**Hand-over after the visit to the sensor and cable assembler**

They seal small circuit boards and cable ends in hot-melt polyamide, and their single benches can't keep up. They need a double-station dispensing machine for low pressure moulding: two bays side by side, each closing a mould round a board and filling it. Each bay must be able to run its own material and work while the other is being reloaded. We expect to sell 60 a year.

**The work**
- First moulding: a block 52 x 40 x 12 mm round a board 44 x 32 x 1.6 mm with a 3.2 mm round lead. About 25 ml, filled within 10 s.
- Melt up to 250 °C, pressure adjustable from 1.5 to 35 bar, at least 5 litres ready in each bay.
- Moulds up to 25 kg. 100 mm clear height for the hands when a mould is open.

**The place**
- At most 1500 mm wide, 1350 mm deep and 1750 mm high, everything included except the mains cord.
- At most 750 kg. Two people must be able to roll it into line on a flat floor.
- Standing work, with the work surface between 820 and 1020 mm.
- Services at the wall: 230 V single phase with a 32 A socket, air at 5 to 6 bar, and 2 l/min of chilled water at 20 °C.

**Safety**
- A hand must not be able to reach a closing mould.
- A stop must leave no force on the mould, and nothing heavy may drop if the air fails.

**Money and our shop**
We would sell at about €28,000, so material and labour should stay near €14,000. We are machine builders with our own sheet-metal work. Our mill takes nothing much longer than half a metre, and 60 machines a year won't pay for hard tooling.

# The design

## What one moulding asks of a bay

Seen from above, the block and its runner cover about 2200 mm². At 35 bar they push the mould open with 2200 × 3.5 = 7.7 kN. Nozzle and ejector springs add about 0.3 kN. The clamp must beat 8 kN on the poorest air, 5 bar.

The melt volume is about 22 ml once the board is in, so 10 s asks for at least 2.2 ml/s.

## Where clamp, gun and melt go

| Choice | Taken | Rejected, and why |
|---|---|---|
| Clamp drive | 160 mm air cylinder | 125 mm gives 6.1 kN at 5 bar, too little. A servo press for each bay takes too much of €14,000 |
| Clamp position | Under the table, pulling the platen down | Overhead, the same cylinder, rod and plate reach 1736 mm, leaving 14 mm for roof and fittings |
| Injection | From behind, at the parting line; gun slides 50 mm | From above, hot gun and hose ride 145 mm with the platen at every shot |
| Melt supply | One melter per bay, gear pump | One shared melter can't run two materials. Air pressure alone stops at 6 bar |
| Table | Two plates, one per bay | One plate weighs 183 kg; each half about 91 kg, and carries a complete station |

## A clamp that pulls

The cylinder hangs from a 20 mm plate on four spacers under the table. Its rod pushes down a tie plate that joins four 25 mm columns to the platen. A floating joint between rod and tie plate keeps side load off the rod. The force closes through table, columns and platen, so the cabinet carries only weight.

At 6 bar the clamp gives 12.06 kN, or 3.0 kN per column. The M12 end screws see 3015 / 84 = 36 MPa. The platen is 28 mm thick and 180 mm wide at its waist. With all the force at its middle, 6030 × 193 / 23,520 = 49 MPa, where S235 this thick yields at 225 MPa.

The platen travels 145 mm of the cylinder's 150 mm, and the mould faces end the stroke. Fully down, the column screws stay 29 mm above the cabinet floor.

A pilot check valve holds the platen up when air fails. The closing side has no such valve, and either of two valves in series can exhaust it.

## Forces at 5 bar

| Motion | Needed | Available |
|---|---|---|
| Clamp, closing | 8 kN | 20,106 mm² × 0.5 = 10.05 kN |
| Clamp, opening | about 80 kg, 0.8 kN | 9.4 kN |
| Gun slide | 35 bar on the 5 mm tip face, 69 N | 40 mm bore, 628 N |
| Needle lift | spring 264 N, seal drag about 76 N | 32 mm piston less stem, 392 N |
| Lower ejector | part's grip unknown | 50 mm bore, 982 N |
| Pump | 3.5 MPa × 6 ml / 2π = 3.3 N·m | gear motor, 18 N·m |

The gun's carriage runs in bronze bushes on two 12 mm rods. The seat in the mould ends its stroke, with 10 mm of cylinder in hand.

## Keeping 250 °C away from a water-cooled mould

The gun touches the mould only through a small plastic tip, and only during a shot. Mica laminate separates the gun from its carriage, its terminal head and its air cylinder, and the tank from the melter's top. It stands 500 °C, where ordinary phenolic grades are rated well below 250 °C. A spring shuts the needle at the nozzle with 185 N, against about 145 N of seal drag and melt, so it closes without air.

Two water-cooled plates under each table draw heat from the mould. Estimated at 250 W a bay, this warms 2 l/min by 500 / 139 = 3.6 K.

Each tank holds 5.9 litres. It hangs by four slotted tabs, so it can grow with heat. Manifold and pump hang beneath and beside it as one hot unit. Disc springs under the long screws take up the aluminium's growth.

## Pieces and how we make them

| Pieces | Material | Process, and what it asks |
|---|---|---|
| Frame | S235 tube, 40 x 40 x 2.5 | Sawn, jig-drilled, welded, powder coated |
| Doors, consoles, skins | DC01 | Laser-cut; doors, consoles and rear wall folded |
| Tables | S235, 28 mm | Too large for our mill: flame-cut, ground, jig-drilled |
| Platens | S235, 28 mm | Flame-cut, ground, outline milled |
| Sleeves; columns | C45; hardened shaft | Turned; sawn and tapped |
| Mould halves | 7075 | Milled |
| Gun body; nozzle; needle | C45; brass; 420 | Turned; needle hardened and ground |
| Nozzle tips | PTFE | Turned |
| Insulators | Silicone-bonded mica laminate | Milled to our drawing by the laminate's supplier, as its layers split easily |
| Tanks | A356 | Sand cast: 2.5° inside draft, wall growing from 5 mm to about 12 mm toward the floor it is fed through |
| Manifolds | 6061 | Milled, galleries drilled from outside |
| Melter shells | PC | Vacuum formed: 3° draft, no injection tool |
| Guard; panes | 6063 profile; PC | Sawn; routed |

Cylinders, pumps, gear motors, heated hoses, valves and most controls are bought.

## Hoses and leads that move

The gun's hose port and the manifold's are 366 mm apart. With parallel ends the hose would hang on 183 mm. A 20° elbow at each end opens the loop to 222 mm. The hose hangs under the table, away from hands.

The gun's lead makes one slack turn between two glands, which pays out the 50 mm of travel. Wiring and air valves stand on a backplate behind the screwed rear cover. A tray above the electrical gear catches drips from the melters.

## Hands

Closing needs both start buttons held. They lie about 310 mm from the mould, but only about 250 mm from the gap between platen and front sleeves, which closes to 42 mm. A low light curtain, its beams about 134 mm ahead of the mould, is only a second guard. Panes close the sides, rear and roof, and a partition separates the bays.

## Building and servicing

1. Weld and coat the frame; fit feet, castors and the service inlets at the rear.
2. Build each station on its table plate and lower it in.
3. Build each melter, set it on the deck and connect its hose.
4. Fit controls, guard, consoles and doors, and the rear cover last.

The gun comes out to the front once the lower mould is off. Its screws and hose nipple are reached through the table's slot. Melter shells come off without disturbing filter or pressure valve.

## Check against the brief

| Target | Verdict |
|---|---|
| 1500 x 1350 x 1750 mm | Met: 1320 over the side screws, 1216 from console to air unit, 1565 high; about 1590 as a tank lid swings up |
| 750 kg, rolled by hand | Weight to be tested: roughly 650 to 700 kg by the pieces' volumes, with full tanks. Met on castors: evenly loaded, four carry 188 kg each at the limit, but the stiff frame may rest almost wholly on two, corner to corner: 750 / 2 = 375 kg. Castors of 200 kg would miss that by 175 kg; these are rated for 600 kg. They sit 35 mm inside the rails, in 120 mm pads welded under both, which bends a pad at 3680 × 35 / 3413 = 38 MPa, of S235's 235 MPa. Two people's push is to be tried |
| Surface 820–1020 mm | Met: 925 |
| 100 mm for hands | Met with the first mould: 119 under the leader pins. A taller mould leaves less, and above 149 mm too little; the buyer must be asked how tall theirs are |
| 35 bar clamped at 5 bar air | Met on force: 10.05 against 8 kN. Flash to be tested, as the platen alone could bend 0.2 mm at 6 bar. Its bending with the mould bolted on must be worked out first, and the platen thickened if the faces part |
| 1.5–35 bar | Met by the valve's range; to be set on the machine |
| 250 °C | To be tested: the insulators are good for 500 °C, but the nozzle's tip works near its limit of 260 °C |
| 5 litres a bay | Met: 5.9 to the brim |
| Fill within 10 s | To be tested: 22 ml at 5.2 ml/s takes 4.2 s, if hose and nozzle let it pass |
| 25 kg mould | Met on lifting force: 9.4 kN against about 1 kN, even with all 25 kg on the platen |
| 230 V, 32 A | Met: 4400 W, just under 20 A |
| Chilled water | Met at 2 l/min, warmed by an estimated 3.6 K; mould temperature to be tested |
| Own material, independent running | Met in production: each bay has its own melter, clamp and safety relay. Opening either cabinet door stops both bays, and either stop button cuts all heat |
| No force after a stop, no drop | Missed on force: with the clamp exhausted, about 80 kg, 0.8 kN, still rests on a shut mould. Springs must carry that weight at every mould height, worked out for the heaviest mould. Both points are then to be tested |
| Hands can't reach | Missed as it stands. A 0.15 s stop needs 1.6 × 0.15 = 240 mm, but open buttons call for another 250 mm. Shrouds and a faster stop, which must be measured, would save only the hands on the buttons; a helper's can pass over the low curtain. Each bay needs a front door that locks before its clamp can close, which lengthens the cycle |
| €14,000 | Not costed: parts and labour must be priced before release. Air clamps, vacuum forming, sand casting and stock profile serve it |

Weak spots, still open:
- **Nozzle tip.** PTFE creeps near its 260 °C limit, so the tip is a wearing part. Its creep under the gun's 750 N must be worked out, and a more heat-resistant plastic chosen if it fails.
- **Needle lift.** Only about 50 N is spare at 5 bar. If the hot seals drag more than 116 N, the spring can't shut the needle against 35 bar, and both spring and piston must be stronger.
- **Warm-up.** A full tank takes about an hour: 19 kJ/K × 230 K / 1200 W, before losses. The buyer must say whether that is soon enough; if not, the heaters must be stronger.

I haven't yet drawn the front doors or the weight-carrying springs into the model that follows. The doors still need a path clear of screen, buttons and light curtain, and a lock that the safety relay watches. Both changes hold up its release.

design.py (build123d, millimetres) builds the pieces and their assembly, and ends with product, the parts list, where each made piece names the folder of its shop programs. Its other words: bodies: what moves as one, the first standing still; joins: how the copies of a body hold; joints: a tree, each at 0 in the pose drawn; stops: copies that meet at the end of a range; followers: pushed along until they touch; springs: their two ends; cables: drawn only; order: each copy with the way it comes from, and how far; show: about six seconds of the product at work; yearly: how many are made in a year; spec: the ratings, loads, sizes and flows of such a product; drives: what moves each axis; tools: tool points with their payload. Part 1 of 6:

FILE: design.py
"""Double-station low pressure moulding machine: two air clamps, two hot melt guns, two melters.

x to the right from the middle, y to the rear from the doors, z up from the floor.
"""

import math
from collections import defaultdict
from contextlib import contextmanager
from functools import cache

from build123d import *


UP, DOWN, LEFT, RIGHT, FRONT, REAR = (0, 0, 1), (0, 0, -1), (-1, 0, 0), (1, 0, 0), (0, -1, 0), (0, 1, 0)
ORIGIN, SIDES, CUT = [(0, 0, 0)], (-1, 1), Mode.SUBTRACT
PITCH = {3: 0.5, 4: 0.7, 5: 0.8, 6: 1, 8: 1.25, 10: 1.5, 12: 1.75, 16: 2}
CORE = {3: 2.5, 4: 3.3, 5: 4.2, 6: 5, 8: 6.8, 10: 8.5, 12: 10.2, 16: 14}
CLEAR = {3: 3.4, 4: 4.5, 5: 5.5, 6: 6.6, 8: 9, 10: 11, 12: 13.5, 16: 17.5}
POINT = 0.3  # a 118 degree drill's point, in diameters
HOSE_THREAD, HOSE_PITCH, HOSE_CORE = 14.29, 1.411, 12.9  # 9/16-18 UNF
PORT, PORT_PITCH, PORT_CORE = 16, 1.5, 14.5  # M16 x 1.5 melt ports
GLAND, GLAND_PITCH, GLAND_CORE = 12, 1.5, 10.5  # M12 x 1.5 cable glands
COPPER = 1.5  # DIN 7603 washers, which seal each melt port
RIVET_HOLE, RIVET_L = 7, 12  # M5 rivet nuts
CLINCH_HOLE = 4.2  # M3 clinch nuts
STUD_HOLE, TOOTHED = 6, 0.7  # M6 earth studs, and their washers
PANEL_HOLE, PANEL_THREAD = 22.5, 22  # IEC 60947-5-1 panel devices, M22 x 1.5


def grid(dx, dy, x=0, y=0):
    """The four corners of a pattern about (x, y)."""
    return [(x + a * dx / 2, y + b * dy / 2) for a in SIDES for b in SIDES]


def level(spots, z):
    return [(x, y, z) for x, y in spots]


def tan(degrees):
    return math.tan(math.radians(degrees))


# ---- Cabinet
WIDTH = 1300
DEPTH = 980
TUBE, TUBE_WALL, TUBE_R = 40, 2.5, 3
BASE_Z, FRAME_TOP = 36, 897
POST_X, POST_H = (WIDTH - TUBE) / 2, FRAME_TOP - BASE_Z
SPAN, SIDE_SPAN, OPENING_H = WIDTH - 2 * TUBE, DEPTH - 2 * TUBE, POST_H - 2 * TUBE
SILL_Z, HEADER_Z, TOP_RAIL_Z = BASE_Z + TUBE / 2, 734, FRAME_TOP - TUBE / 2
MULLION_H, STUB_H = HEADER_Z - SILL_Z - TUBE, TOP_RAIL_Z - HEADER_Z - TUBE
CROSS_RAIL_Y = 635
SKIN = 1.5
CRUSH_D, CRUSH_HOLE = 14, 14.2  # tubes round the bolts that pass through the rails
SMALL_WAY, LARGE_WAY, WIDE_WAY = 14, 22, 36  # holes for grommets
NIPPLE_WAY = 28  # in deck and plinth
PAD_L, PAD_T = 120, 16
CASTOR_AT, CASTOR_D, CASTOR_FLANGE, CASTOR_IN = 75, 62, 75, 34.5  # CASTOR_AT: in from both sides of the corner; retaining compound holds each castor in its pad
DECK_T, DECK_FRONT = 3, 642  # the melters' shelf behind the table
WALL_T, WALL_BOTTOM, WALL_Y = 2, 620, DEPTH - TUBE_R  # fixed upper part of the back
FAN_AT, FAN_PITCH = (0, 745), 105  # x and z on the rear wall
SWITCH_AT, GLAND_AT, AIR_AT, AIR_PITCH = (-480, 780), (-560, 690), (190, 780), 60
COVER_W, COVER_Z = 1284, (46, 640)  # rear cover
WATER_AT = [(-250, 820), (-190, 820)]  # cooling water in and out
REAR_SCREW_Z = (130, 310, 490)
HANG_Z, HANG_LIFT, HANDLE_AT, HANDLE_PITCH = 590, 12, (330, 420), 100  # the cover hangs on two studs, and has two handles
BACKPLATE_Y, BACKPLATE_Z, BACKPLATE_T = 815, (100, 524), 2
CABLE_GAP, DRIP_TRAY, TRAY_SCREW_X = (1040, 446), (1200, 123, 16), (545, 585)  # the tray roofs the control gear; cables pass through the gap under it
TRAY_Z = BACKPLATE_Z[1] - DRIP_TRAY[2]
TRAY_SCREWS = [(s * x, BACKPLATE_Z[1] - 6.5) for s in SIDES for x in TRAY_SCREW_X]
WASHER_T = 1.6
BACKPLATE_W = SPAN - 2 * WASHER_T  # it passes between the rear posts; washers fill the gaps
DIN_Z, DIN_L, DIN_H, DIN_SCREW_X = (372, 172), 1000, 7.5, (-480, 0, 480)
BANK_Z, BANK_PITCH, VALVE_PITCH = 265, 230, 30
SAFETY_VALVE_X, SAFETY_VALVE_PITCH = 260, 90
AIR_SCREW_X = [s * x for s in SIDES for x in (BANK_PITCH / 2, SAFETY_VALVE_X - SAFETY_VALVE_PITCH / 2, SAFETY_VALVE_X + SAFETY_VALVE_PITCH / 2)]
EARTH_AT, WALL_EARTH_AT, COVER_EARTH_AT = (-560, BANK_Z), (-515, 665), (-430, 585)  # studs

# ---- Doors and consoles
DOOR_GAP, DOOR_H, DOOR_D, DOOR_WASHER = 2.5, 634.5, 20, 1.6  # the upper washer is chosen at fitting, to leave 0.3 of play
DOOR_W = (SPAN - TUBE) / 2 - 2 * DOOR_GAP
DOOR_X, DOOR_Z = TUBE / 2 + DOOR_GAP + DOOR_W / 2, BASE_Z + TUBE + DOOR_WASHER + DOOR_H / 2
PIVOT_IN, PIVOT_Y, PIVOT_D, PIVOT_GRIP, DOOR_SWING = 20, 8.5, 6, 5, 135  # concealed pin hinges
PIVOT_X = DOOR_X + DOOR_W / 2 - PIVOT_IN
HINGE_BLOCK, HINGE_BLOCK_H, HINGE_BLOCK_IN = 14, 20, 3.5
PULL_X, PULL, PULL_CUT = 88, (40, 150), (28, 140)
CATCH_Y, CATCH_PITCH = 30, 36
CONSOLE_X, CONSOLE_W, CONSOLE_D, CONSOLE_SLOPE = 319, 592, 165, 23
CONSOLE_Z, CONSOLE_H = 752, 109
FLANGE_W, FLANGE_Z, FLANGE_T = 637, (729, 879), 2
CONSOLE_SCREW_X, CONSOLE_SCREW_Z = 307, (741, 869)
BUTTON_PITCH, BUTTON_DOWN, BUTTON_TRAVEL = 400, 85, 3  # BUTTON_DOWN: along the slope

# ---- Stations. From here on, places are taken from the middle of the mould, on the table's top
TABLE_T, TABLE_D, TABLE_W = 28, 640, WIDTH / 2
TABLE_Z = FRAME_TOP + TABLE_T
STATION_X, STATION_Y = TABLE_W / 2, 275
TABLE_BOLT_X, TABLE_BOLT_Y = 230, (TUBE / 2, TABLE_D - 12)  # y from the doors
COLUMN_D, COLUMNS = 25, grid(386, 300)
SLEEVE_D, SLEEVE_H, SLEEVE_SEAT, BUSH_D, BUSH_L, WIPER_D, WIPER_H = 36, 88, 32, 28, 30, 31, 4
SLEEVE_PRESS, BUSH_PRESS, LEAD_IN = 0.05, 0.06, 0.5  # interferences, and the chamfer of their seats; bushes are calibrated in line last
PLATEN, PLATEN_T, PLATEN_Z, NOTCH, COLUMN_SEAT = (440, 360), 28, 275, (180, 90), 3
COLUMN_SEAT_D = COLUMN_D + 0.5  # the columns' screws are tightened with the mould shut on its leaders; dowels keep that line at each change of mould
MOULD, LOWER_H, UPPER_H = (170, 148), 68, 62
STROKE = PLATEN_Z - UPPER_H - LOWER_H
LAND_W, LAND_FRONT, LAND_H, LAND_PLAY = 112, -50, 5, 0.2
RELIEF = 0.3  # only the land closes; the faces round it stand clear
NOZZLE_Z = LOWER_H - LAND_H
CAVITY, CAVITY_DEEP, CAVITY_R, CAVITY_DRAFT, RUNNER, LEAD_SLOT, SEAT_D = (52, 40), 6, 6, 3, 3, 6, 13
# The insert is a board of 44 x 32 with four holes of 2.2, on a round lead of 3.2 that the land pinches to LEAD_D
INSERT_T, LEAD_D, NEST_PINS, NEST_HOLE, NEST_SEAT, HOLD_PIN_L = 1.6, 3, grid(28, 22), 3.97, 6, 12
HOLD_SEAT = HOLD_PIN_L - CAVITY_DEEP + INSERT_T / 2 + 0.1
CHANNEL_W, UPPER_CHANNEL = 44, 34
# One leader and one dowel stand out of line, so that each half fits one way round only
LEADERS, MOULD_SCREWS, MOULD_DOWELS = [(70, -50), (-70, 45)], [(-70, -50), (70, 50)], [(-40, -55), (30, 55)]
DOWEL_L, DOWEL_IN, DOWEL_HOLE, DOWEL_SLOT = 24, 13, 14, 11  # the lower half takes its front dowel in a slot
LEADER_D, LEADER_OUT, LEADER_HEAD, LEADER_BUSH, DOWEL_D = 12, 26, (16, 5), (18, 30), 8
PROBE_X, PROBE_Z = (-21, -12, 12, 21), 16  # thermocouple holes in the left mould's front face: across it, and from each half's base
BAR, RETAINER, RETAINER_SCREW_X = (320, 40, 12), (130, 40, 6), 57
PUSH_X, REST_X, LOWER_REST, UPPER_REST, STOP_THREAD = 117, 150, 14, 9, 10
PIN_D, PIN_HEAD, EJECTOR_PINS, RETURN_PINS = 4, (8, 3), [(-20, 0), (20, 0)], [(-45, -10), (45, 10)]
EJECT, UPPER_EJECT = 15, 4  # strokes
EJECTOR_SPRING_D, EJECTOR_SPRING_L, EJECTOR_WIRE = 13, UPPER_REST + UPPER_EJECT, 1.2  # round the upper bar's shoulder screws
LOWER_CHANNEL = LOWER_REST + BAR[2] + RETAINER[2] + EJECT  # its roof ends the ejector's stroke
UPPER_BAR_Z = PLATEN_Z - UPPER_EJECT - UPPER_REST - BAR[2]
# The drive below the table
SPACERS, SPACER_D, SPACER_L, CYLINDER_PLATE = grid(220, 140), 30, 105, (260, 190, 20)
PLATE_Z = -TABLE_T - SPACER_L
CLAMP_BORE, CLAMP_STROKE, CLAMP_L, CLAMP_CAP, CLAMP_BOLTS = 160, 150, 330, 180, grid(140, 140)  # ISO 15552
CLAMP_Z, ROD_THREAD, ROD_REACH = PLATE_Z - CYLINDER_PLATE[2], 36, 152
NUT_D, NUT_H, NUT_HEAD, NUT_FLOOR, NUT_FLOAT = 50, 44, (66, 12), 6, 0.5
RING_D, RING_H, RING_PLAY, RING_SCREWS = 104, 24, 0.1, grid(60, 60)
TIE_T, TIE_WAIST, TIE_Z = 25, (100, 75), CLAMP_Z - CLAMP_L - ROD_REACH - NUT_FLOOR
EJECTOR_BODY, EJECTOR_BOLTS, ROD_OUT = (64, 56), grid(50, 50), 8
EJECTOR_STROKE, EJECTOR_SPARE = 20, 2  # the mould's stops end the travel both ways, before the piston does
YOKE, YOKE_Z = (260, 30, 16), PLATE_Z + EJECTOR_BODY[1] + ROD_OUT
GUIDE_D, GUIDE_BUSH = 12, (14, 20)
TABLE_EARTH = (-200, 300)
# Water cools the table under the mould, and the upper half through the land while it is shut
COLD_PLATE, COLD_PLATE_Y, COLD_SCREW_X, COLD_PORT_X, COLD_PORT_L = (170, 56, 12), 48, 55, 75, 16
COLD_SCREWS = grid(2 * COLD_SCREW_X, 2 * COLD_PLATE_Y)

# ---- Gun. Its turned pieces lie along their z, which runs to the rear from the gun's face
GUN_Y, GUN_D, GUN_FACE_D, GUN_L, GUN_TOP, GUN_FOOT, SLIDE = 174, 62, 42, 100, 24, 26, 50
NOZZLE_L, NOZZLE_TIP, NOZZLE_HEX, NOZZLE_D, ORIFICE = 54, 5, 24, 22, 2
TIP_D, TIP_L, TIP_SPIGOT, TIP_PRESS = 14, 8, (6, 5.5), 0.1  # the insulating tip, which still grips its spigot when hot
MELT_BORE, INLET_AT, SEAL, PILOT = 9, 70, (11, 6), (20, 2)
NEEDLE_D, NEEDLE_L, NEEDLE_THREAD, LIFT, NOZZLE_BORE_END = 5, 182, 15, 3, -42
NEEDLE_AT = NOZZLE_BORE_END - POINT * (MELT_BORE - ORIFICE) - (ORIFICE - 1) / 2 / tan(30)
BARREL_D, BARREL_L, BARREL_FLOOR, PISTON_D, PISTON_L, PISTON_AT, AIR_PORT_AT = 52, 42, 10, 32, 12, 17, 14
BREAK_L, WEEP_D, BARREL_FLAT, BARREL_SPRINGS = 12, 4, 25, 1.4
BARREL_AT = GUN_L + BREAK_L
CAP_L, NEEDLE_SPRING, BARREL_SCREWS, PISTON_BOSS, PISTON_TAP = 18, 25, grid(30, 30), (13, 6), 10
GUN_SCREWS = [(s * 9, z) for s in SIDES for z in (13, 50)]  # x and z in the gun
GUN_HEATERS, GUN_SENSOR, HEAD_SCREWS = [(-10.5, 31), (10.5, 31)], (0, 61), [(0, 8), (8, 76)]
GUN_HEATER = (6.5, 41)
GUN_EARTH, GUN_CUTOUT = (0, 25), (0, 45)
HEAD, HEAD_AT, HEAD_PAD_T, HEAD_ROOM, HEAD_GLAND = (38, 80, 59), 2, 4, 46, (-7, 20)  # cap over the heaters' terminals
HEAD_PAD_L, HEAD_WINDOW, SENSOR_BAY = 88, (18, 56), 14  # the laminate under it leaves two diameters round each screw
HEAD_Z, HEAD_Y = NOZZLE_Z + GUN_TOP + HEAD_PAD_T, HEAD_AT + HEAD[1] / 2
NIPPLE_HEX, NIPPLE_BORE, GUN_NIPPLE_L, MELTER_NIPPLE_L = 19, 7.5, 80, 108  # both reach 14 below table or deck, where spanners have room
CARRIAGE, CARRIAGE_Y, CARRIAGE_GAP, INSULATOR_T = (74, 90), GUN_Y + 5, 2, 6
CARRIAGE_TOP = NOZZLE_Z - GUN_FOOT - INSULATOR_T
GUIDE_X, GUIDE_Z, SUPPORT, SUPPORT_Y, SUPPORT_SCREW_X, TUNNEL_SCREW_Z = 26, 15, (80, 16, 28), (116, 280), 10, 5
PUSHER_X, PUSHER_BODY, PUSHER_SCREWS, LUG = 72, (52, 100), [(-20, 8), (20, 92)], (84, 14, 37)
PUSHER_Y, PUSHER_STROKE = CARRIAGE_Y + LUG[1] + ROD_OUT, 60  # the nozzle seats with stroke in hand
TUNNEL, TUNNEL_T = (84, 185, 161), 2
TUNNEL_FOOT, FOOT_SCREW, BACK_GLAND, BACK_WAY = (22, 40), (54, 340), (-22, 141), (14, 130)  # its foot behind the slide cylinder, and the holes in its back
BOX, BOX_Y, FUSE_AT, GAUGE_AT = (98, 144, 80), 275, (-36, -9), (24, 36)  # junction box
TERMINAL_X, TERMINAL_PITCH, BOX_EARTH = -20, 30, (30, 48)  # BOX_EARTH: back from the face, and down from the middle
BOX_X, BOX_Z = -(TUNNEL[0] + BOX[0]) / 2, TUNNEL[2] - BOX[1] / 2
PILOT_VALVE_Y, PILOT_VALVE_PITCH = 30, 36
TUBE_WAY, BOX_WAY, CURTAIN_WAY, SCREEN_WAY = (125, 300), (BOX_X, 305), (270, -174), (-243, -165)  # cable holes
CURTAIN_X, CURTAIN_Y, CURTAIN_POST, CURTAIN_FOOT = 254, -230, (30, 10, 214), (30, 30, 16)
CURTAIN_SCREW_X, CURTAIN_LUG_Z, FOOT_SCREW_Y = 8, (38, 206), (8, 22)

# ---- Melter. Places are taken from its middle, on the top of its plinth
MELTER_X, MELTER_Y = 55, 808  # x from the station's middle
PLINTH, PLINTH_T, PLINTH_FOOT, PLINTH_SCREWS = (450, 254, 55), 2, 22, grid(476, 190)
MELTER_Z = FRAME_TOP + DECK_T + PLINTH[2]
SHELL, SHELL_R, SHELL_WALL, SHELL_DRAFT, SHELL_H = (436, 250), 20, 3, 3, 401
SHELL_PLAY = 0.4  # at its trimmed edges
# The shell's contour: how far it stands out, height, blend radius
CONTOUR = [(0, 0), (0, 19, 12), (11, 35, 15), (11, 168, 25), (30, 193, 8), (42, 197, 8), (42, 226, 6), (33, 235, 6), (28, 373, 7), (0, 379, 4), (0, SHELL_H)]
FACE, FACE_Z, FACE_OUT = (396, 132), 277, 45  # raised field on the front
PANEL, PANEL_AT, PANEL_WALL = (183, 109, 15), (96, 274), 2.5
PANEL_SCREWS, PANEL_WAYS, PANEL_WAY_Z, PANEL_WAY_D = grid(168, 94), (-19, 15.5), -36, 30
BOARD, BOARD_Y, BOARD_SCREWS, BOARD_UP = (140, 64, 1.6), 12, grid(130, 54), 3
KEYS, LAMPS = [(x, -6) for x in (18, 30, 42, 54)], [(x, 18) for x in (18, 30, 42, 54)]  # on the board
KEY_HOLE, PLUGS = 10, {"manifold": -30.5, "tank": -23, "gun": -15.5, "hose": -8, "supply": 9, "relays": 22}  # x of the plugs on its lower edge
SOCKET_AT = (35, 54)
MELTER_FAN_AT, GRILLE_HOLE, GRILLE_PITCH = (70, 303), 10, 13  # x and z on the rear shell
MELTER_POST, POST_Y, POST_HOLE, POST_SCREW_Z, TOP_T = (15, 30), 85, 7, 8, 5
TOP_Z = SHELL_H - TOP_T
LID, LID_T, LID_GAP, LID_SWING = (219, 252, 10), 1, 2, 160
LID_X = (LID[0] + LID_GAP) / 2
TANK_X, TANK_MOUTH, TANK_WALL, TANK_FLOOR, TANK_DRAFT, RIM_T = -104, 160, 5, 28, 2.5, 6
TANK_TAPER = 7.5  # the wall grows toward the floor, through which it is fed
TABS, TAB_T, TAB_W, TAB_REACH = grid(100, 200), 14, 28, 110
FIN_Y, FIN_H, FIN_T = (-45, -15, 15, 45), 45, 7
MANIFOLD_X, MANIFOLD_W, MANIFOLD_Z, MANIFOLD_H = (-90, 170), 90, 35, 50
TANK_Z = MANIFOLD_Z + MANIFOLD_H
TANK_H = TOP_Z - RIM_T - TANK_Z
GALLERY_Y, OUTLET_X, OUTLET_D, HOSE_X, CROSS_X = 20, -58, 14, 142, 100
MANIFOLD_EARTH, MANIFOLD_SENSOR, MANIFOLD_CUTOUT, TANK_SPRINGS = (0, 20), (120, -36), (75, 35), 2.4
TANK_SCREWS, TANK_HEATER_X, TANK_SENSOR, TANK_CUTOUT = grid(38, 72, -59), (-150, -104), (-127, 30), (-127, -30)
PUMP_X, PUMP, PUMP_PITCH = 60, (70, 44), 54
STANDOFF_PITCH, STANDOFF_L, MOTOR_PLATE, MOTOR_BOLTS, MOTOR_SEAT = (108, 72), 110, (124, 100, 8), grid(73.5, 73.5), 34
POWER_WAY, SIGNAL_WAY = (-40, 95), (100, -80)

# ---- Guard
PROFILE, SLOT, LIP, GUARD_H, GUARD_D = 40, 8.2, 4.3, 636, 500
GUARD_TOP = TABLE_Z + GUARD_H
GUARD_Y, GUARD_RAIL_Z = (PROFILE / 2, GUARD_D - PROFILE / 2), GUARD_TOP - PROFILE / 2
GUSSET, GUSSET_T, GUSSET_HOLE = 40, 5, 22
PANE_T, PANE_IN, PANE_SCREW_Z = 5, 6, (1020, 1470)
PANE_GAP, PANE_STAY_X = 4, COLUMNS[-1][0]  # the rear pane closes round guns and slide cylinders, and stands against brackets
# A clear partition parts the bays, edge on behind the centre post, in whose slot it stands
PARTITION_Y, PARTITION_Z, PARTITION_STAY_Y = (PROFILE - 8, GUARD_D - 2), (2, GUARD_H - PROFILE - 2), (130, 470)
HOLDER, REAR_HOLDER_X, FRONT_HOLDER_X = (22, 20), (-598, -317, -36, 36, 317, 598), (-317, 317)
SCREEN_BOX, SCREEN_SCREW_X, SCREEN_LID_X = (226, 150, 105), 80, 70
SCREEN_X, SCREEN_Z = (PROFILE + SCREEN_BOX[0]) / 2, GUARD_TOP - PROFILE - SCREEN_BOX[1] / 2
SCREEN_AT, SCREEN_CUT, BUZZER_AT, CONDUIT_AT, LEAD_AT = (-27, -4), (119, 93), (74, 21), (-51, 66), (-100, 66)
SIGN, SIGN_X, SIGN_Z, SIGN_SCREW_X = (124, 84), -524, 1456, 40


# ---- Features that many pieces use. Each adds to, or cuts from, the piece that is being built
def block(xs, ys, zs, mode=Mode.ADD):
    """A block between two x, two y and two z; one number is a width about 0."""
    spans = [sorted(v) if isinstance(v, tuple) else (-v / 2, v / 2) for v in (xs, ys, zs)]
    with Locations(tuple(a for a, b in spans)):
        Box(*(b - a for a, b in spans), align=Align.MIN, mode=mode)


def rods(d, spots, way, length, mode=Mode.ADD):
    with Locations(*[Plane(at, z_dir=way).location for at in spots]):
        Cylinder(d / 2, length, align=(Align.CENTER, Align.CENTER, Align.MIN), mode=mode)


def holes(d, spots, way, depth):
    rods(d, spots, way, depth, CUT)


def cones(d, spots, way, depth):
    with Locations(*[Plane(at, z_dir=way).location for at in spots]):
        Cone(d / 2, 0, depth, align=(Align.CENTER, Align.CENTER, Align.MIN), mode=CUT)


def drilled(d, spots, way, depth):
    """Blind holes that end in the drill's point."""
    holes(d, spots, way, depth)
    cones(d, [Vector(at) + Vector(way) * depth for at in spots], way, POINT * d)


def seats(d, spots, way, depth):
    """Reamed or bored holes with a lead-in."""
    holes(d, spots, way, depth)
    with Locations(*[Plane(at, z_dir=way).location for at in spots]):
        Cone(d / 2 + LEAD_IN, d / 2, LEAD_IN, align=(Align.CENTER, Align.CENTER, Align.MIN), mode=CUT)


def tapped(d, spots, way, depth, pitch=None, core=None):
    """Blind tapped holes, drilled three pitches deeper than the thread."""
    holes(d, spots, way, depth)
    drilled(core or CORE[d], spots, way, depth + 3 * (pitch or PITCH[d]))


def outline(points):
    """A sketch through corners (u, v), or (u, v, radius)."""
    with BuildSketch() as shape:
        Polygon(*[p[:2] for p in points], align=None)
        for radius in {p[2] for p in points if len(p) > 2 and p[2] > 0}:
            corners = [p[:2] for p in points if p[2:] == (radius,)]
            fillet([v for v in shape.vertices() if any(math.dist((v.X, v.Y), c) < 1e-6 for c in corners)], radius)
    return shape.sketch


def rounded(w, h, r, x=0, y=0):
    return [(x - w / 2, y - h / 2, r), (x + w / 2, y - h / 2, r), (x + w / 2, y + h / 2, r), (x - w / 2, y + h / 2, r)]


def hexagon(flats):
    return [(flats / math.sqrt(3) * math.cos(k * math.pi / 3), flats / math.sqrt(3) * math.sin(k * math.pi / 3)) for k in range(6)]


def prism(points, start, end, plane=Plane.XY, mode=Mode.ADD):
    """Extrudes an outline from start to end along the plane's normal."""
    extrude(plane.offset(start) * outline(points), end - start, plane.z_dir, mode=mode)


def slots(length, width, spots, start, end, plane=Plane.XY, angle=0):
    with BuildSketch(plane.offset(start)) as shape:
        with Locations(*spots):
            SlotOverall(length, width, rotation=angle)
    extrude(shape.sketch, end - start, plane.z_dir, mode=CUT)


def turned(points, mode=Mode.ADD):
    """Revolves a half section (r, z) about z."""
    revolve(Plane.XZ * outline(points), Axis.Z, mode=mode)


def turns(line):
    """For each corner of an open line: 1 if it turns left, -1 if right, 0 at the ends."""
    cross = [(b[0] - a[0]) * (c[1] - b[1]) - (b[1] - a[1]) * (c[0] - b[0]) for a, b, c in zip(line, line[1:], line[2:])]
    return [0, *[1 if v > 0 else -1 for v in cross], 0]


def beside(line, t):
    """The open line that runs t to the left of this one, with its blend radii."""
    normals = [Vector(a[1] - b[1], b[0] - a[0]).normalized() for a, b in zip(line, line[1:])]
    shifts = [(m + n) * (t / (1 + m.dot(n))) for m, n in zip([normals[0], *normals], [*normals, normals[-1]])]
    return [(p[0] + s.X, p[1] + s.Y, p[2] - t * way if way else 0) for p, s, way in zip(line, shifts, turns(line))]


def folded(line, t):
    """The section of a sheet that lies to the left of a line, bent at an inner radius of t."""
    face = [(*p, {0: 0, 1: 2 * t, -1: t}[way]) for p, way in zip(line, turns(line))]
    return face + beside(face, t)[::-1]


def channel(w, depth, t):
    return folded([(-w / 2, depth), (-w / 2, 0), (w / 2, 0), (w / 2, depth)], t)


def tray(w, h, depth, t):
    """A sheet with its outer face at z = 0 and four edges folded up."""
    prism(channel(w, depth, t), -h / 2 + 2 * t, h / 2 - 2 * t, Plane.XZ)
    prism(channel(h, depth, t), -w / 2 + 2 * t, w / 2 - 2 * t, Plane.YZ)


def square_tube(length, plane):
    prism(rounded(TUBE, TUBE, TUBE_R), -length / 2, length / 2, plane)
    prism(rounded(TUBE - 2 * TUBE_WALL, TUBE - 2 * TUBE_WALL, TUBE_R - TUBE_WALL), -length / 2, length / 2, plane, CUT)


def quarters(points):
    """A quarter's corners, turned four times about the middle."""
    return [(*((x, y), (-y, x), (-x, -y), (y, -x))[k], *r) for k in range(4) for x, y, *r in points]


SLOT_SIDE = [(PROFILE / 2, SLOT / 2), (PROFILE / 2 - LIP, SLOT / 2), (PROFILE / 2 - LIP, 10.5), (12.4, 10.5), (7.8, 5.9)]
PROFILE_OUTLINE = quarters([*[(x, -y) for x, y in SLOT_SIDE], *SLOT_SIDE[::-1], (PROFILE / 2, PROFILE / 2, 3)])
PROFILE_VOIDS = [rounded(5, 5, 1, x, y) for x, y in grid(30, 30)]


def slotted_profile(length):
    """40 x 40 extrusion with 8 mm slots, along z from 0."""
    prism(PROFILE_OUTLINE, 0, length)
    for void in PROFILE_VOIDS:
        prism(void, 0, length, mode=CUT)
    holes(CORE[8], ORIGIN, UP, length)


# ---- Cabinet
@cache
def make_front_post():
    with BuildPart() as part:
        square_tube(POST_H, Plane.XY)
        # drilled through both walls, so that one piece serves either side
        holes(RIVET_HOLE, [(POST_X - CONSOLE_X - CONSOLE_SCREW_X, -TUBE / 2, z - BASE_Z - POST_H / 2) for z in CONSOLE_SCREW_Z], REAR, TUBE)
    return part.part


@cache
def make_rear_post():
    with BuildPart() as part:
        square_tube(POST_H, Plane.XY)
        holes(RIVET_HOLE, [(0, TUBE / 2, z - BASE_Z - POST_H / 2) for z in (*REAR_SCREW_Z, HANG_Z)], FRONT, TUBE_WALL)
        holes(RIVET_HOLE, [(TUBE / 2, 0, z - BASE_Z - POST_H / 2) for z in (*REAR_SCREW_Z, HANG_Z)], LEFT, TUBE_WALL)
    return part.part


RAIL_SCREW_X = [s * (CONSOLE_X - dx) for s in SIDES for dx in (0, CONSOLE_SCREW_X)]
RAIL_BOLT_X = [s * STATION_X + t * TABLE_BOLT_X for s in SIDES for t in SIDES]


@cache
def make_sill():
    with BuildPart() as part:
        square_tube(SPAN, Plane.YZ)
        holes(PIVOT_D + 0.3, [(s * PIVOT_X, PIVOT_Y - TUBE / 2, TUBE / 2) for s in SIDES], DOWN, TUBE_WALL)
    return part.part


@cache
def make_header():
    with BuildPart() as part:
        square_tube(SPAN, Plane.YZ)
        holes(PIVOT_D + 0.3, [(s * PIVOT_X, PIVOT_Y - TUBE / 2, -TUBE / 2) for s in SIDES], UP, TUBE_WALL)
        holes(RIVET_HOLE, [(x, -TUBE / 2, CONSOLE_SCREW_Z[0] - HEADER_Z) for x in RAIL_SCREW_X], REAR, TUBE_WALL)
    return part.part


@cache
def make_top_rail():
    with BuildPart() as part:
        square_tube(SPAN, Plane.YZ)
        holes(RIVET_HOLE, [(x, -TUBE / 2, CONSOLE_SCREW_Z[1] - TOP_RAIL_Z) for x in RAIL_SCREW_X], REAR, TUBE_WALL)
        holes(CRUSH_HOLE, [(x, 0, TUBE / 2) for x in RAIL_BOLT_X], DOWN, TUBE)
    return part.part


@cache
def make_cross_rail():
    with BuildPart() as part:
        square_tube(SPAN, Plane.YZ)
        holes(CRUSH_HOLE, [(x, TABLE_BOLT_Y[1] - CROSS_RAIL_Y, TUBE / 2) for x in RAIL_BOLT_X], DOWN, TUBE)
    return part.part


@cache
def make_rear_rail():
    with BuildPart() as part:
        square_tube(SPAN, Plane.YZ)
    return part.part


@cache
def make_lower_side_rail():
    with BuildPart() as part:
        square_tube(SIDE_SPAN, Plane.XZ)
    return part.part


@cache
def make_upper_side_rail():
    with BuildPart() as part:
        square_tube(SIDE_SPAN, Plane.XZ)
        holes(CRUSH_HOLE, [(0, GUARD_Y[1] - DEPTH / 2, TUBE / 2)], DOWN, TUBE)
        # the right melter's rivet nuts reach in here; the left rail lies the other way up
        holes(RIVET_HOLE + 2.5, [(STATION_X + MELTER_X + x - POST_X, MELTER_Y + y - DEPTH / 2, TUBE / 2) for x, y in PLINTH_SCREWS if x > 0], DOWN, TUBE_WALL)
    return part.part


@cache
def make_crush_tube():
    with BuildPart() as part:
        rods(CRUSH_D, ORIGIN, UP, TUBE)
        holes(CLEAR[8], ORIGIN, UP, TUBE)
    return part.part


@cache
def make_mullion():
    with BuildPart() as part:
        square_tube(MULLION_H, Plane.XY)
        holes(RIVET_HOLE, [(-TUBE / 2, CATCH_Y - TUBE / 2, s * CATCH_PITCH / 2) for s in SIDES], RIGHT, TUBE)
    return part.part


@cache
def make_stub():
    with BuildPart() as part:
        square_tube(STUB_H, Plane.XY)
    return part.part


@cache
def make_corner_pad():
    """The foot's stud runs up into the post; x and y run inward from the corner, under both rails."""
    with BuildPart() as part:
        prism([(0, 0), (PAD_L, 0), (PAD_L, PAD_L, 30), (0, PAD_L)], -PAD_T, 0)
        holes(16, [(TUBE / 2, TUBE / 2, 0)], DOWN, PAD_T)
        holes(CASTOR_D + 0.2, [(CASTOR_AT, CASTOR_AT, 0)], DOWN, PAD_T)
    return part.part


@cache
def make_floor():
    with BuildPart() as part:
        block(SPAN, SIDE_SPAN, (0, SKIN))
    return part.part


@cache
def make_side_panel():
    with BuildPart() as part:
        block(OPENING_H, SIDE_SPAN, (0, SKIN))
    return part.part


@cache
def make_deck():
    """Carries both melters; its origin is on the line through their middles."""
    with BuildPart() as part:
        block(WIDTH - 4 * TUBE_R, (DECK_FRONT - MELTER_Y, DEPTH - 2 * TUBE_R - MELTER_Y), (0, DECK_T))
        for s in SIDES:
            middle = s * STATION_X + MELTER_X
            holes(RIVET_HOLE, [(middle + x, y, 0) for x, y in PLINTH_SCREWS], UP, DECK_T)
            holes(NIPPLE_WAY, [(middle + HOSE_X, GALLERY_Y, 0)], UP, DECK_T)
            holes(WIDE_WAY, [(middle + x, y, 0) for x, y in (POWER_WAY, SIGNAL_WAY)], UP, DECK_T)
    return part.part


@cache
def make_rear_wall():
    """Drawn as seen from the front, its outer face at z = 0, its lower edge at y = 0."""
    with BuildPart() as part:
        prism(folded([(0, 20), (0, 0), (FRAME_TOP - TUBE - WALL_BOTTOM, 0)], WALL_T), -SPAN / 2, SPAN / 2, Plane.YZ)
        (fan_x, fan_y), switch, gland, (air_x, air_y), earth = [(x, z - WALL_BOTTOM) for x, z in (FAN_AT, SWITCH_AT, GLAND_AT, AIR_AT, WALL_EARTH_AT)]
        holes(STUD_HOLE, level([earth], 0), UP, WALL_T)
        holes(CLEAR[4], level(grid(FAN_PITCH, FAN_PITCH, fan_x, fan_y), 0), UP, WALL_T)
        for row in range(-4, 5):
            slots(106 - 3 * row * row, 6, [(fan_x, fan_y + 11 * row)], 0, WALL_T)
        holes(PANEL_HOLE, level([switch, gland, (air_x, air_y), *[(x, z - WALL_BOTTOM) for x, z in WATER_AT]], 0), UP, WALL_T)
        holes(CLEAR[5], [(air_x + s * AIR_PITCH / 2, air_y, 0) for s in SIDES], UP, WALL_T)
    return part.part


HANDLE_SCREWS = [(s * HANDLE_AT[0] + t * HANDLE_PITCH / 2, HANDLE_AT[1]) for s in SIDES for t in SIDES]


@cache
def make_rear_cover():
    with BuildPart() as part:
        prism(rounded(COVER_W, COVER_Z[1] - COVER_Z[0], 4, 0, sum(COVER_Z) / 2 - SILL_Z), 0, SKIN)
        holes(CLEAR[5], [(s * POST_X, z - SILL_Z, 0) for s in SIDES for z in REAR_SCREW_Z], UP, SKIN)
        holes(STUD_HOLE, [(COVER_EARTH_AT[0], COVER_EARTH_AT[1] - SILL_Z, 0)], UP, SKIN)
        holes(CLEAR[5], [(x, z - SILL_Z, 0) for x, z in HANDLE_SCREWS], UP, SKIN)
        # keyholes
        slots(HANG_LIFT + 6.2, 6.2, [(s * POST_X, HANG_Z - SILL_Z - HANG_LIFT / 2 - 0.1) for s in SIDES], 0, SKIN, angle=90)
        holes(12, [(s * POST_X, HANG_Z - SILL_Z - HANG_LIFT, 0) for s in SIDES], UP, SKIN)
        slots(80, 5, [(x, y) for x in range(-450, 451, 180) for y in range(60, 121, 15)], 0, SKIN)  # air inlet
    return part.part


@cache
def make_backplate():
    """Its front face is at z = 0; y runs down from its middle; its wings reach back to the rear posts."""
    middle, high = sum(BACKPLATE_Z) / 2, BACKPLATE_Z[1] - BACKPLATE_Z[0]
    with BuildPart() as part:
        prism(channel(BACKPLATE_W, DEPTH - 6 - BACKPLATE_Y, BACKPLATE_T), -high / 2, high / 2, Plane.XZ)
        holes(CLEAR[5], [(-SPAN / 2, middle - z, DEPTH - TUBE / 2 - BACKPLATE_Y) for z in REAR_SCREW_Z], RIGHT, SPAN)
        holes(CLEAR[5], [(x, middle - z, 0) for x in DIN_SCREW_X for z in DIN_Z], UP, BACKPLATE_T)
        holes(CLEAR[5], [(x, middle - BANK_Z, 0) for x in AIR_SCREW_X], UP, BACKPLATE_T)
        holes(STUD_HOLE, [(EARTH_AT[0], middle - EARTH_AT[1], 0)], UP, BACKPLATE_T)
        prism(rounded(CABLE_GAP[0], 200, 10, 0, middle - CABLE_GAP[1] - 100), 0, BACKPLATE_T, mode=CUT)
        holes(CLEAR[4], [(x, middle - z, 0) for x, z in TRAY_SCREWS], UP, BACKPLATE_T)
    return part.part


@cache
def make_drip_tray():
    """Catches what leaks or is spilt at the melters' hose joints and filters."""
    with BuildPart() as part:
        tray(*DRIP_TRAY, SKIN)
        holes(CLEAR[4], [(x, -DRIP_TRAY[1] / 2, z - TRAY_Z) for x, z in TRAY_SCREWS], REAR, SKIN)
    return part.part


# ---- Doors and consoles
@cache
def make_door():
    """Its hinges are toward +x."""
    with BuildPart() as part:
        tray(DOOR_W, DOOR_H, DOOR_D, SKIN)
        prism(rounded(*PULL_CUT, 3, PULL_X - DOOR_X), 0, SKIN, mode=CUT)
        holes(CLEAR[6], [(PIVOT_X - DOOR_X, -DOOR_H / 2, PIVOT_Y)], REAR, DOOR_H)
    return part.part


@cache
def make_hinge_block():
    """A set screw holds the pin, so that the door comes off."""
    with BuildPart() as part:
        block(HINGE_BLOCK, HINGE_BLOCK, HINGE_BLOCK_H)
        holes(PIVOT_D, [(0, 0, -HINGE_BLOCK_H / 2)], UP, HINGE_BLOCK_H)
        holes(4, ORIGIN, REAR, HINGE_BLOCK / 2)
    return part.part


# The console's outer line in y and z, from its lower rear edge
HOOD_D, HOOD_RETURN = CONSOLE_D - FLANGE_T, 15
HOOD_END = SKIN * math.sin(math.radians(CONSOLE_SLOPE))
HOOD_LINE = [(-HOOD_END, CONSOLE_H - HOOD_END * tan(CONSOLE_SLOPE)), (-HOOD_D, CONSOLE_H - HOOD_D * tan(CONSOLE_SLOPE)), (-HOOD_D, 0), (0, 0)]
SLOPE = Pos(0, 0, CONSOLE_H) * Rot(CONSOLE_SLOPE, 0, 0) * Pos(0, -BUTTON_DOWN, 0)


@cache
def make_console_hood():
    with BuildPart() as part:
        prism(folded([*HOOD_LINE[:-1], (HOOD_RETURN - HOOD_D, 0)], SKIN), -CONSOLE_W / 2, CONSOLE_W / 2, Plane.YZ)
        holes(PANEL_HOLE, [(SLOPE * Pos(k * BUTTON_PITCH / 2, 0, 0)).position for k in (-1, 0, 1)], -Plane(SLOPE).z_dir, 2 * SKIN)
    return part.part


@cache
def make_console_floor():
    with BuildPart() as part:
        block(CONSOLE_W, (HOOD_RETURN - HOOD_D, 0), (0, SKIN))
    return part.part


@cache
def make_console_cheek():
    with BuildPart() as part:
        prism(folded(HOOD_LINE, SKIN)[len(HOOD_LINE):], -SKIN / 2, SKIN / 2, Plane.YZ)
    return part.part


@cache
def make_console_flange():
    with BuildPart() as part:
        prism(rounded(FLANGE_W, FLANGE_Z[1] - FLANGE_Z[0], 2, 0, sum(FLANGE_Z) / 2 - CONSOLE_Z), 0, FLANGE_T, Plane.XZ)
        prism(rounded(CONSOLE_W - 40, CONSOLE_H - 24, 10, 0, CONSOLE_H / 2), 0, FLANGE_T, Plane.XZ, CUT)
        holes(CLEAR[5], [(k * CONSOLE_SCREW_X, 0, z - CONSOLE_Z) for k in (-1, 0, 1) for z in CONSOLE_SCREW_Z], FRONT, FLANGE_T)
    return part.part


# ---- Table and clamp
TABLE_BOLTS = [(s * TABLE_BOLT_X, y - STATION_Y) for s in SIDES for y in TABLE_BOLT_Y]
SUPPORT_SCREWS = [(s * SUPPORT_SCREW_X, y) for s in SIDES for y in SUPPORT_Y]
PUSHER_BOLTS = [(PUSHER_X + x, PUSHER_Y + y) for x, y in PUSHER_SCREWS]
FOOT_SCREWS = [(s * CURTAIN_X, CURTAIN_Y + CURTAIN_POST[1] + y) for s in SIDES for y in FOOT_SCREW_Y]
GUSSET_X = (PROFILE / 2 + GUSSET_HOLE, SPAN / 2 - GUSSET_HOLE)


def table_ways(side):
    return [TUBE_WAY, BOX_WAY, *[(s * CURTAIN_WAY[0], CURTAIN_WAY[1]) for s in SIDES], *[SCREEN_WAY] * (side > 0)]


def table_plate(side):
    with BuildPart() as part:
        block(TABLE_W, (-STATION_Y, TABLE_D - STATION_Y), (-TABLE_T, 0))
        seats(SLEEVE_SEAT, level(COLUMNS, 0), DOWN, TABLE_T)
        seats(GUIDE_BUSH[0], [(s * PUSH_X, 0, 0) for s in SIDES], DOWN, TABLE_T)
        slots(SLIDE + 38, 38, [(0, GUN_Y + INLET_AT - SLIDE / 2)], -TABLE_T, 0, angle=90)  # the gun's hose nipple goes down here
        holes(LARGE_WAY, level(table_ways(side), 0), DOWN, TABLE_T)
        tapped(6, [(*TABLE_EARTH, -TABLE_T)], UP, 9)
        tapped(6, [(s * PANE_STAY_X, GUARD_D + PANE_T + GUSSET_HOLE - STATION_Y, 0) for s in SIDES], DOWN, 14)
        holes(CLEAR[8], [(side * (POST_X - STATION_X), GUARD_Y[1] - STATION_Y, 0)], DOWN, TABLE_T)
        tapped(8, level(TABLE_BOLTS, -TABLE_T), UP, 18)
        tapped(10, level(SPACERS, -TABLE_T), UP, 18)
        tapped(8, level(MOULD_SCREWS, 0), DOWN, 18)
        drilled(DOWEL_D, level(MOULD_DOWELS, 0), DOWN, DOWEL_HOLE)
        tapped(5, level(COLD_SCREWS, -TABLE_T), UP, 11)
        tapped(4, [(*FOOT_SCREW, 0)], DOWN, 9)
        if side > 0:
            tapped(6, [(PANE_T / 2 + GUSSET_HOLE - STATION_X, y - STATION_Y, 0) for y in PARTITION_STAY_Y], DOWN, 14)
        holes(CLEAR[6], level(SUPPORT_SCREWS, 0), DOWN, TABLE_T)
        tapped(6, [(side * (x - STATION_X), GUARD_Y[0] - STATION_Y, 0) for x in GUSSET_X], DOWN, 14)
        tapped(5, level(PUSHER_BOLTS + FOOT_SCREWS, 0), DOWN, 12)
    return part.part


@cache
def make_left_table():
    return table_plate(-1)


@cache
def make_right_table():
    return table_plate(1)


SLEEVE_OUTSIDE = [(SLEEVE_SEAT / 2 - 0.5, -TABLE_T), ((SLEEVE_SEAT + SLEEVE_PRESS) / 2, 1.5 - TABLE_T), ((SLEEVE_SEAT + SLEEVE_PRESS) / 2, 0), (SLEEVE_D / 2, 0), (SLEEVE_D / 2, SLEEVE_H - 0.5), (SLEEVE_D / 2 - 0.5, SLEEVE_H)]
SLEEVE_INSIDE = [(WIPER_D / 2 + LEAD_IN, SLEEVE_H), (WIPER_D / 2, SLEEVE_H - LEAD_IN), (WIPER_D / 2, SLEEVE_H - WIPER_H), (BUSH_D / 2 + LEAD_IN, SLEEVE_H - WIPER_H),
                 (BUSH_D / 2, SLEEVE_H - WIPER_H - LEAD_IN), (BUSH_D / 2, LEAD_IN - TABLE_T), (BUSH_D / 2 + LEAD_IN, -TABLE_T)]


@cache
def make_sleeve():
    with BuildPart() as part:
        turned(SLEEVE_OUTSIDE + SLEEVE_INSIDE)
    return part.part


COLUMN_L = PLATEN_Z + COLUMN_SEAT - TIE_Z


@cache
def make_column():
    with BuildPart() as part:
        rods(COLUMN_D, ORIGIN, UP, COLUMN_L)
        chamfer(part.edges().filter_by(GeomType.CIRCLE), 1)
        tapped(12, ORIGIN, UP, 24)
        tapped(12, [(0, 0, COLUMN_L)], DOWN, 24)
    return part.part


def mirrored(corners):
    """An outline from the corners of its first quarter."""
    half = corners + [(-x, y, *r) for x, y, *r in corners[::-1]]
    return half + [(-x, -y, *r) for x, y, *r in half]


@cache
def make_platen():
    x, y, notch_x, notch_y = PLATEN[0] / 2, PLATEN[1] / 2, NOTCH[0] / 2, PLATEN[1] / 2 - NOTCH[1]
    with BuildPart() as part:
        prism(mirrored([(x, y - 8), (x - 8, y), (notch_x + 8, y), (notch_x, y - 8), (notch_x, notch_y, 12)]), 0, PLATEN_T)
        holes(CLEAR[12], level(COLUMNS, 0), UP, PLATEN_T)
        seats(COLUMN_SEAT_D, level(COLUMNS, 0), UP, COLUMN_SEAT)
        holes(CLEAR[8], level(MOULD_SCREWS, 0), UP, PLATEN_T)
        tapped(6, [(s * PUSH_X, 0, 0) for s in SIDES], UP, 13)
        drilled(DOWEL_D, level(MOULD_DOWELS, 0), UP, DOWEL_HOLE)
    return part.part


@cache
def make_tie_plate():
    """Four arms, one to each column."""
    x, y = COLUMNS[-1]
    arm = [(x + 22, y - 32, 15), (x + 22, y + 22, 20), (x - 42, y + 22, 15)]
    half = [(TIE_WAIST[0], 0, 30), *arm, (0, TIE_WAIST[1], 40), *[(-u, v, r) for u, v, r in arm[::-1]]]
    with BuildPart() as part:
        prism(half + [(-u, -v, r) for u, v, r in half], -TIE_T, 0)
        holes(CLEAR[12], level(COLUMNS, 0), DOWN, TIE_T)
        holes(CLEAR[8], level(RING_SCREWS, 0), DOWN, TIE_T)
    return part.part

NUT_OUTSIDE = [(NUT_HEAD[0] / 2 - 1, 0), (NUT_HEAD[0] / 2, 1), (NUT_HEAD[0] / 2, NUT_HEAD[1]), (NUT_D / 2, NUT_HEAD[1]), (NUT_D / 2, NUT_H - 1), (NUT_D / 2 - 1, NUT_H)]


@cache
def make_rod_nut():
    """With the keeper ring it is the floating joint: it pushes on the tie plate, and is free to shift sideways."""
    with BuildPart() as part:
        turned([(0, 0), *NUT_OUTSIDE, (0, NUT_H)])
        holes(ROD_THREAD, ORIGIN, UP, NUT_H)  # M36 x 2
        for s in SIDES:  # a pin spanner holds it here against the jam nut
            drilled(6, [(s * NUT_D / 2, 0, (RING_H + NUT_H) / 2)], (-s, 0, 0), 3.5)
    return part.part


RING_INSIDE = [(NUT_D / 2 + NUT_FLOAT, RING_H), (NUT_D / 2 + NUT_FLOAT, NUT_HEAD[1] + RING_PLAY), (NUT_HEAD[0] / 2 + NUT_FLOAT, NUT_HEAD[1] + RING_PLAY), (NUT_HEAD[0] / 2 + NUT_FLOAT, 0)]


@cache
def make_keeper_ring():
    with BuildPart() as part:
        turned([(RING_D / 2 - 1, 0), (RING_D / 2, 1), (RING_D / 2, RING_H - 1), (RING_D / 2 - 1, RING_H), *RING_INSIDE])
        holes(8, level(RING_SCREWS, 0), UP, RING_H)
    return part.part


@cache
def make_cylinder_plate():
    with BuildPart() as part:
        prism(rounded(*CYLINDER_PLATE[:2], 12), -CYLINDER_PLATE[2], 0)
        holes(CLEAR[16], level(CLAMP_BOLTS, 0), DOWN, CYLINDER_PLATE[2])
        holes(CLEAR[10], level(SPACERS, 0), DOWN, CYLINDER_PLATE[2])
        holes(6, level(EJECTOR_BOLTS, 0), DOWN, CYLINDER_PLATE[2])
    return part.part


@cache
def make_spacer():
    with BuildPart() as part:
        rods(SPACER_D, ORIGIN, UP, SPACER_L)
        chamfer(part.edges().filter_by(GeomType.CIRCLE), 1)
        holes(CLEAR[10], ORIGIN, UP, SPACER_L)
    return part.part


# ---- Moulds and ejectors
@cache
def make_yoke():
    with BuildPart() as part:
        block(*YOKE[:2], (0, YOKE[2]))
        holes(CLEAR[10], ORIGIN, UP, YOKE[2])
        holes(CLEAR[6], [(s * PUSH_X, 0, 0) for s in SIDES], UP, YOKE[2])
    return part.part


PUSH_ROD_L = LOWER_REST - YOKE_Z - YOKE[2]


@cache
def make_push_rod():
    with BuildPart() as part:
        rods(GUIDE_D, ORIGIN, UP, PUSH_ROD_L)
        chamfer(part.edges().filter_by(GeomType.CIRCLE), 0.5)
        tapped(6, ORIGIN, UP, 14)
        tapped(6, [(0, 0, PUSH_ROD_L)], DOWN, 14)
    return part.part


@cache
def make_ejector_bar():
    with BuildPart() as part:
        block(*BAR[:2], (0, BAR[2]))
        holes(8.2, [(s * PUSH_X, 0, 0) for s in SIDES], UP, BAR[2])
        holes(8, [(s * REST_X, 0, 0) for s in SIDES], UP, BAR[2])  # tapped M8
        holes(CLEAR[4], [(s * RETAINER_SCREW_X, 0, 0) for s in SIDES], UP, BAR[2])
    return part.part


@cache
def make_retainer():
    with BuildPart() as part:
        block(*RETAINER[:2], (0, RETAINER[2]))
        holes(PIN_D + 0.2, level(EJECTOR_PINS + RETURN_PINS, 0), UP, RETAINER[2])
        holes(PIN_HEAD[0] + 0.5, level(EJECTOR_PINS + RETURN_PINS, 0), UP, PIN_HEAD[1])
        holes(4, [(s * RETAINER_SCREW_X, 0, 0) for s in SIDES], UP, RETAINER[2])
    return part.part


def cavity(down):
    """The cavity's outline at a depth. Its 2200 mm2 with the runner ask 7.7 kN at 35 bar, nozzle and springs 0.3; at 5 bar of air the clamp gives 10.2 kN, with its weight and less friction."""
    lean = down * tan(CAVITY_DRAFT)
    return rounded(CAVITY[0] - 2 * lean, CAVITY[1] - 2 * lean, CAVITY_R - lean)


def impression(z, way):
    """Half of the cavity, the runner, the round shut-off for the insert's lead and the nozzle's seat, from the parting at z. Air leaves along the pins."""
    loft([Plane.XY.offset(z + way * down) * outline(cavity(down)) for down in (0, CAVITY_DEEP)], mode=CUT)
    block(RUNNER, (0, MOULD[1] / 2), (z, z + way * RUNNER / 2), CUT)
    holes(LEAD_D, [(0, 0, z)], RIGHT, MOULD[0] / 2)
    block((LAND_W / 2 - LEAD_SLOT, MOULD[0] / 2), LEAD_SLOT, (z, z - way * LAND_H), CUT)  # the lead is laid in through the rim
    cones(SEAT_D, [(0, MOULD[1] / 2, z)], FRONT, SEAT_D / 2)  # 90 degrees


def land(play):
    x, y = LAND_W / 2 + play, LAND_FRONT - play
    return [(-x, MOULD[1] / 2), (-x, y, 7 + play), (x, y, 7 + play), (x, MOULD[1] / 2)]


def dowel_slot():
    """It points at the rear dowel, so that its flanks set the mould square whatever the dowels' distance."""
    front, rear = (Vector(at) for at in MOULD_DOWELS)
    along = (rear - front).normalized()
    return [(*tuple(front + along * u + Vector(UP).cross(along) * v)[:2], r) for u, v, r in rounded(DOWEL_SLOT, DOWEL_D + 0.03, 3.5)]


def lower_mould(probes):
    with BuildPart() as part:
        block(*MOULD, (0, LOWER_H))
        block(MOULD[0], CHANNEL_W, (0, LOWER_CHANNEL), CUT)
        prism(land(LAND_PLAY), NOZZLE_Z, LOWER_H, mode=CUT)
        impression(NOZZLE_Z, -1)
        holes(PIN_D + 0.04, level(EJECTOR_PINS + RETURN_PINS, 0), UP, LOWER_H)
        holes(LEADER_D + 1, level(LEADERS, 0), UP, LOWER_H)
        seats(LEADER_BUSH[0], level(LEADERS, LOWER_H), DOWN, LEADER_BUSH[1])
        holes(CLEAR[8], level(MOULD_SCREWS, 0), UP, LOWER_H)
        holes(15, level(MOULD_SCREWS, LOWER_H), DOWN, 13)
        drilled(DOWEL_D + 0.03, level(MOULD_DOWELS[1:], 0), UP, DOWEL_HOLE)
        prism(dowel_slot(), 0, DOWEL_HOLE, mode=CUT)
        drilled(NEST_HOLE, level(NEST_PINS, NOZZLE_Z - CAVITY_DEEP), DOWN, NEST_SEAT)
        if probes:
            drilled(4, [(x, -MOULD[1] / 2, PROBE_Z) for x in PROBE_X], REAR, 14)
    return part.part


def upper_mould(probes):
    with BuildPart() as part:
        block(*MOULD, (RELIEF, UPPER_H))
        block(MOULD[0], CHANNEL_W, (UPPER_H - UPPER_CHANNEL, UPPER_H), CUT)
        prism(land(0), -LAND_H, RELIEF)
        impression(-LAND_H, 1)
        holes(PIN_D + 0.04, [(x, -y, UPPER_H) for x, y in EJECTOR_PINS + RETURN_PINS], DOWN, UPPER_H + LAND_H)
        holes(LEADER_D, level(LEADERS, 0), UP, UPPER_H)
        holes(LEADER_HEAD[0] + 0.5, level(LEADERS, UPPER_H), DOWN, LEADER_HEAD[1])
        tapped(8, level(MOULD_SCREWS, UPPER_H), DOWN, 20)
        drilled(DOWEL_D + 0.03, level(MOULD_DOWELS, UPPER_H), DOWN, DOWEL_HOLE)
        drilled(NEST_HOLE, level(NEST_PINS, CAVITY_DEEP - LAND_H), UP, HOLD_SEAT)
        if probes:
            drilled(4, [(x, -MOULD[1] / 2, UPPER_H - PROBE_Z) for x in PROBE_X], REAR, 14)
    return part.part


@cache
def make_left_lower_mould():
    return lower_mould(True)


@cache
def make_right_lower_mould():
    return lower_mould(False)


@cache
def make_left_upper_mould():
    return upper_mould(True)


@cache
def make_right_upper_mould():
    return upper_mould(False)


@cache
def make_ejector_spring():
    r = EJECTOR_SPRING_D / 2
    with BuildPart() as part:
        turned([(r - EJECTOR_WIRE, 0), (r, 0), (r, EJECTOR_SPRING_L), (r - EJECTOR_WIRE, EJECTOR_SPRING_L)])
    return part.part


# ---- Gun
GUN_OUTSIDE = [(GUN_FACE_D / 2, 0), (GUN_D / 2, 2), (GUN_D / 2, GUN_L - 1), (GUN_D / 2 - 1, GUN_L)]
GUN_INSIDE = [(PILOT[0] / 2 + LEAD_IN, GUN_L), (PILOT[0] / 2, GUN_L - LEAD_IN), (PILOT[0] / 2, GUN_L - PILOT[1]), (SEAL[0] / 2 + LEAD_IN, GUN_L - PILOT[1]),
              (SEAL[0] / 2, GUN_L - PILOT[1] - LEAD_IN), (SEAL[0] / 2, GUN_L - PILOT[1] - SEAL[1])]
NOZZLE_THREAD, CHAMBER_L = 14, 84
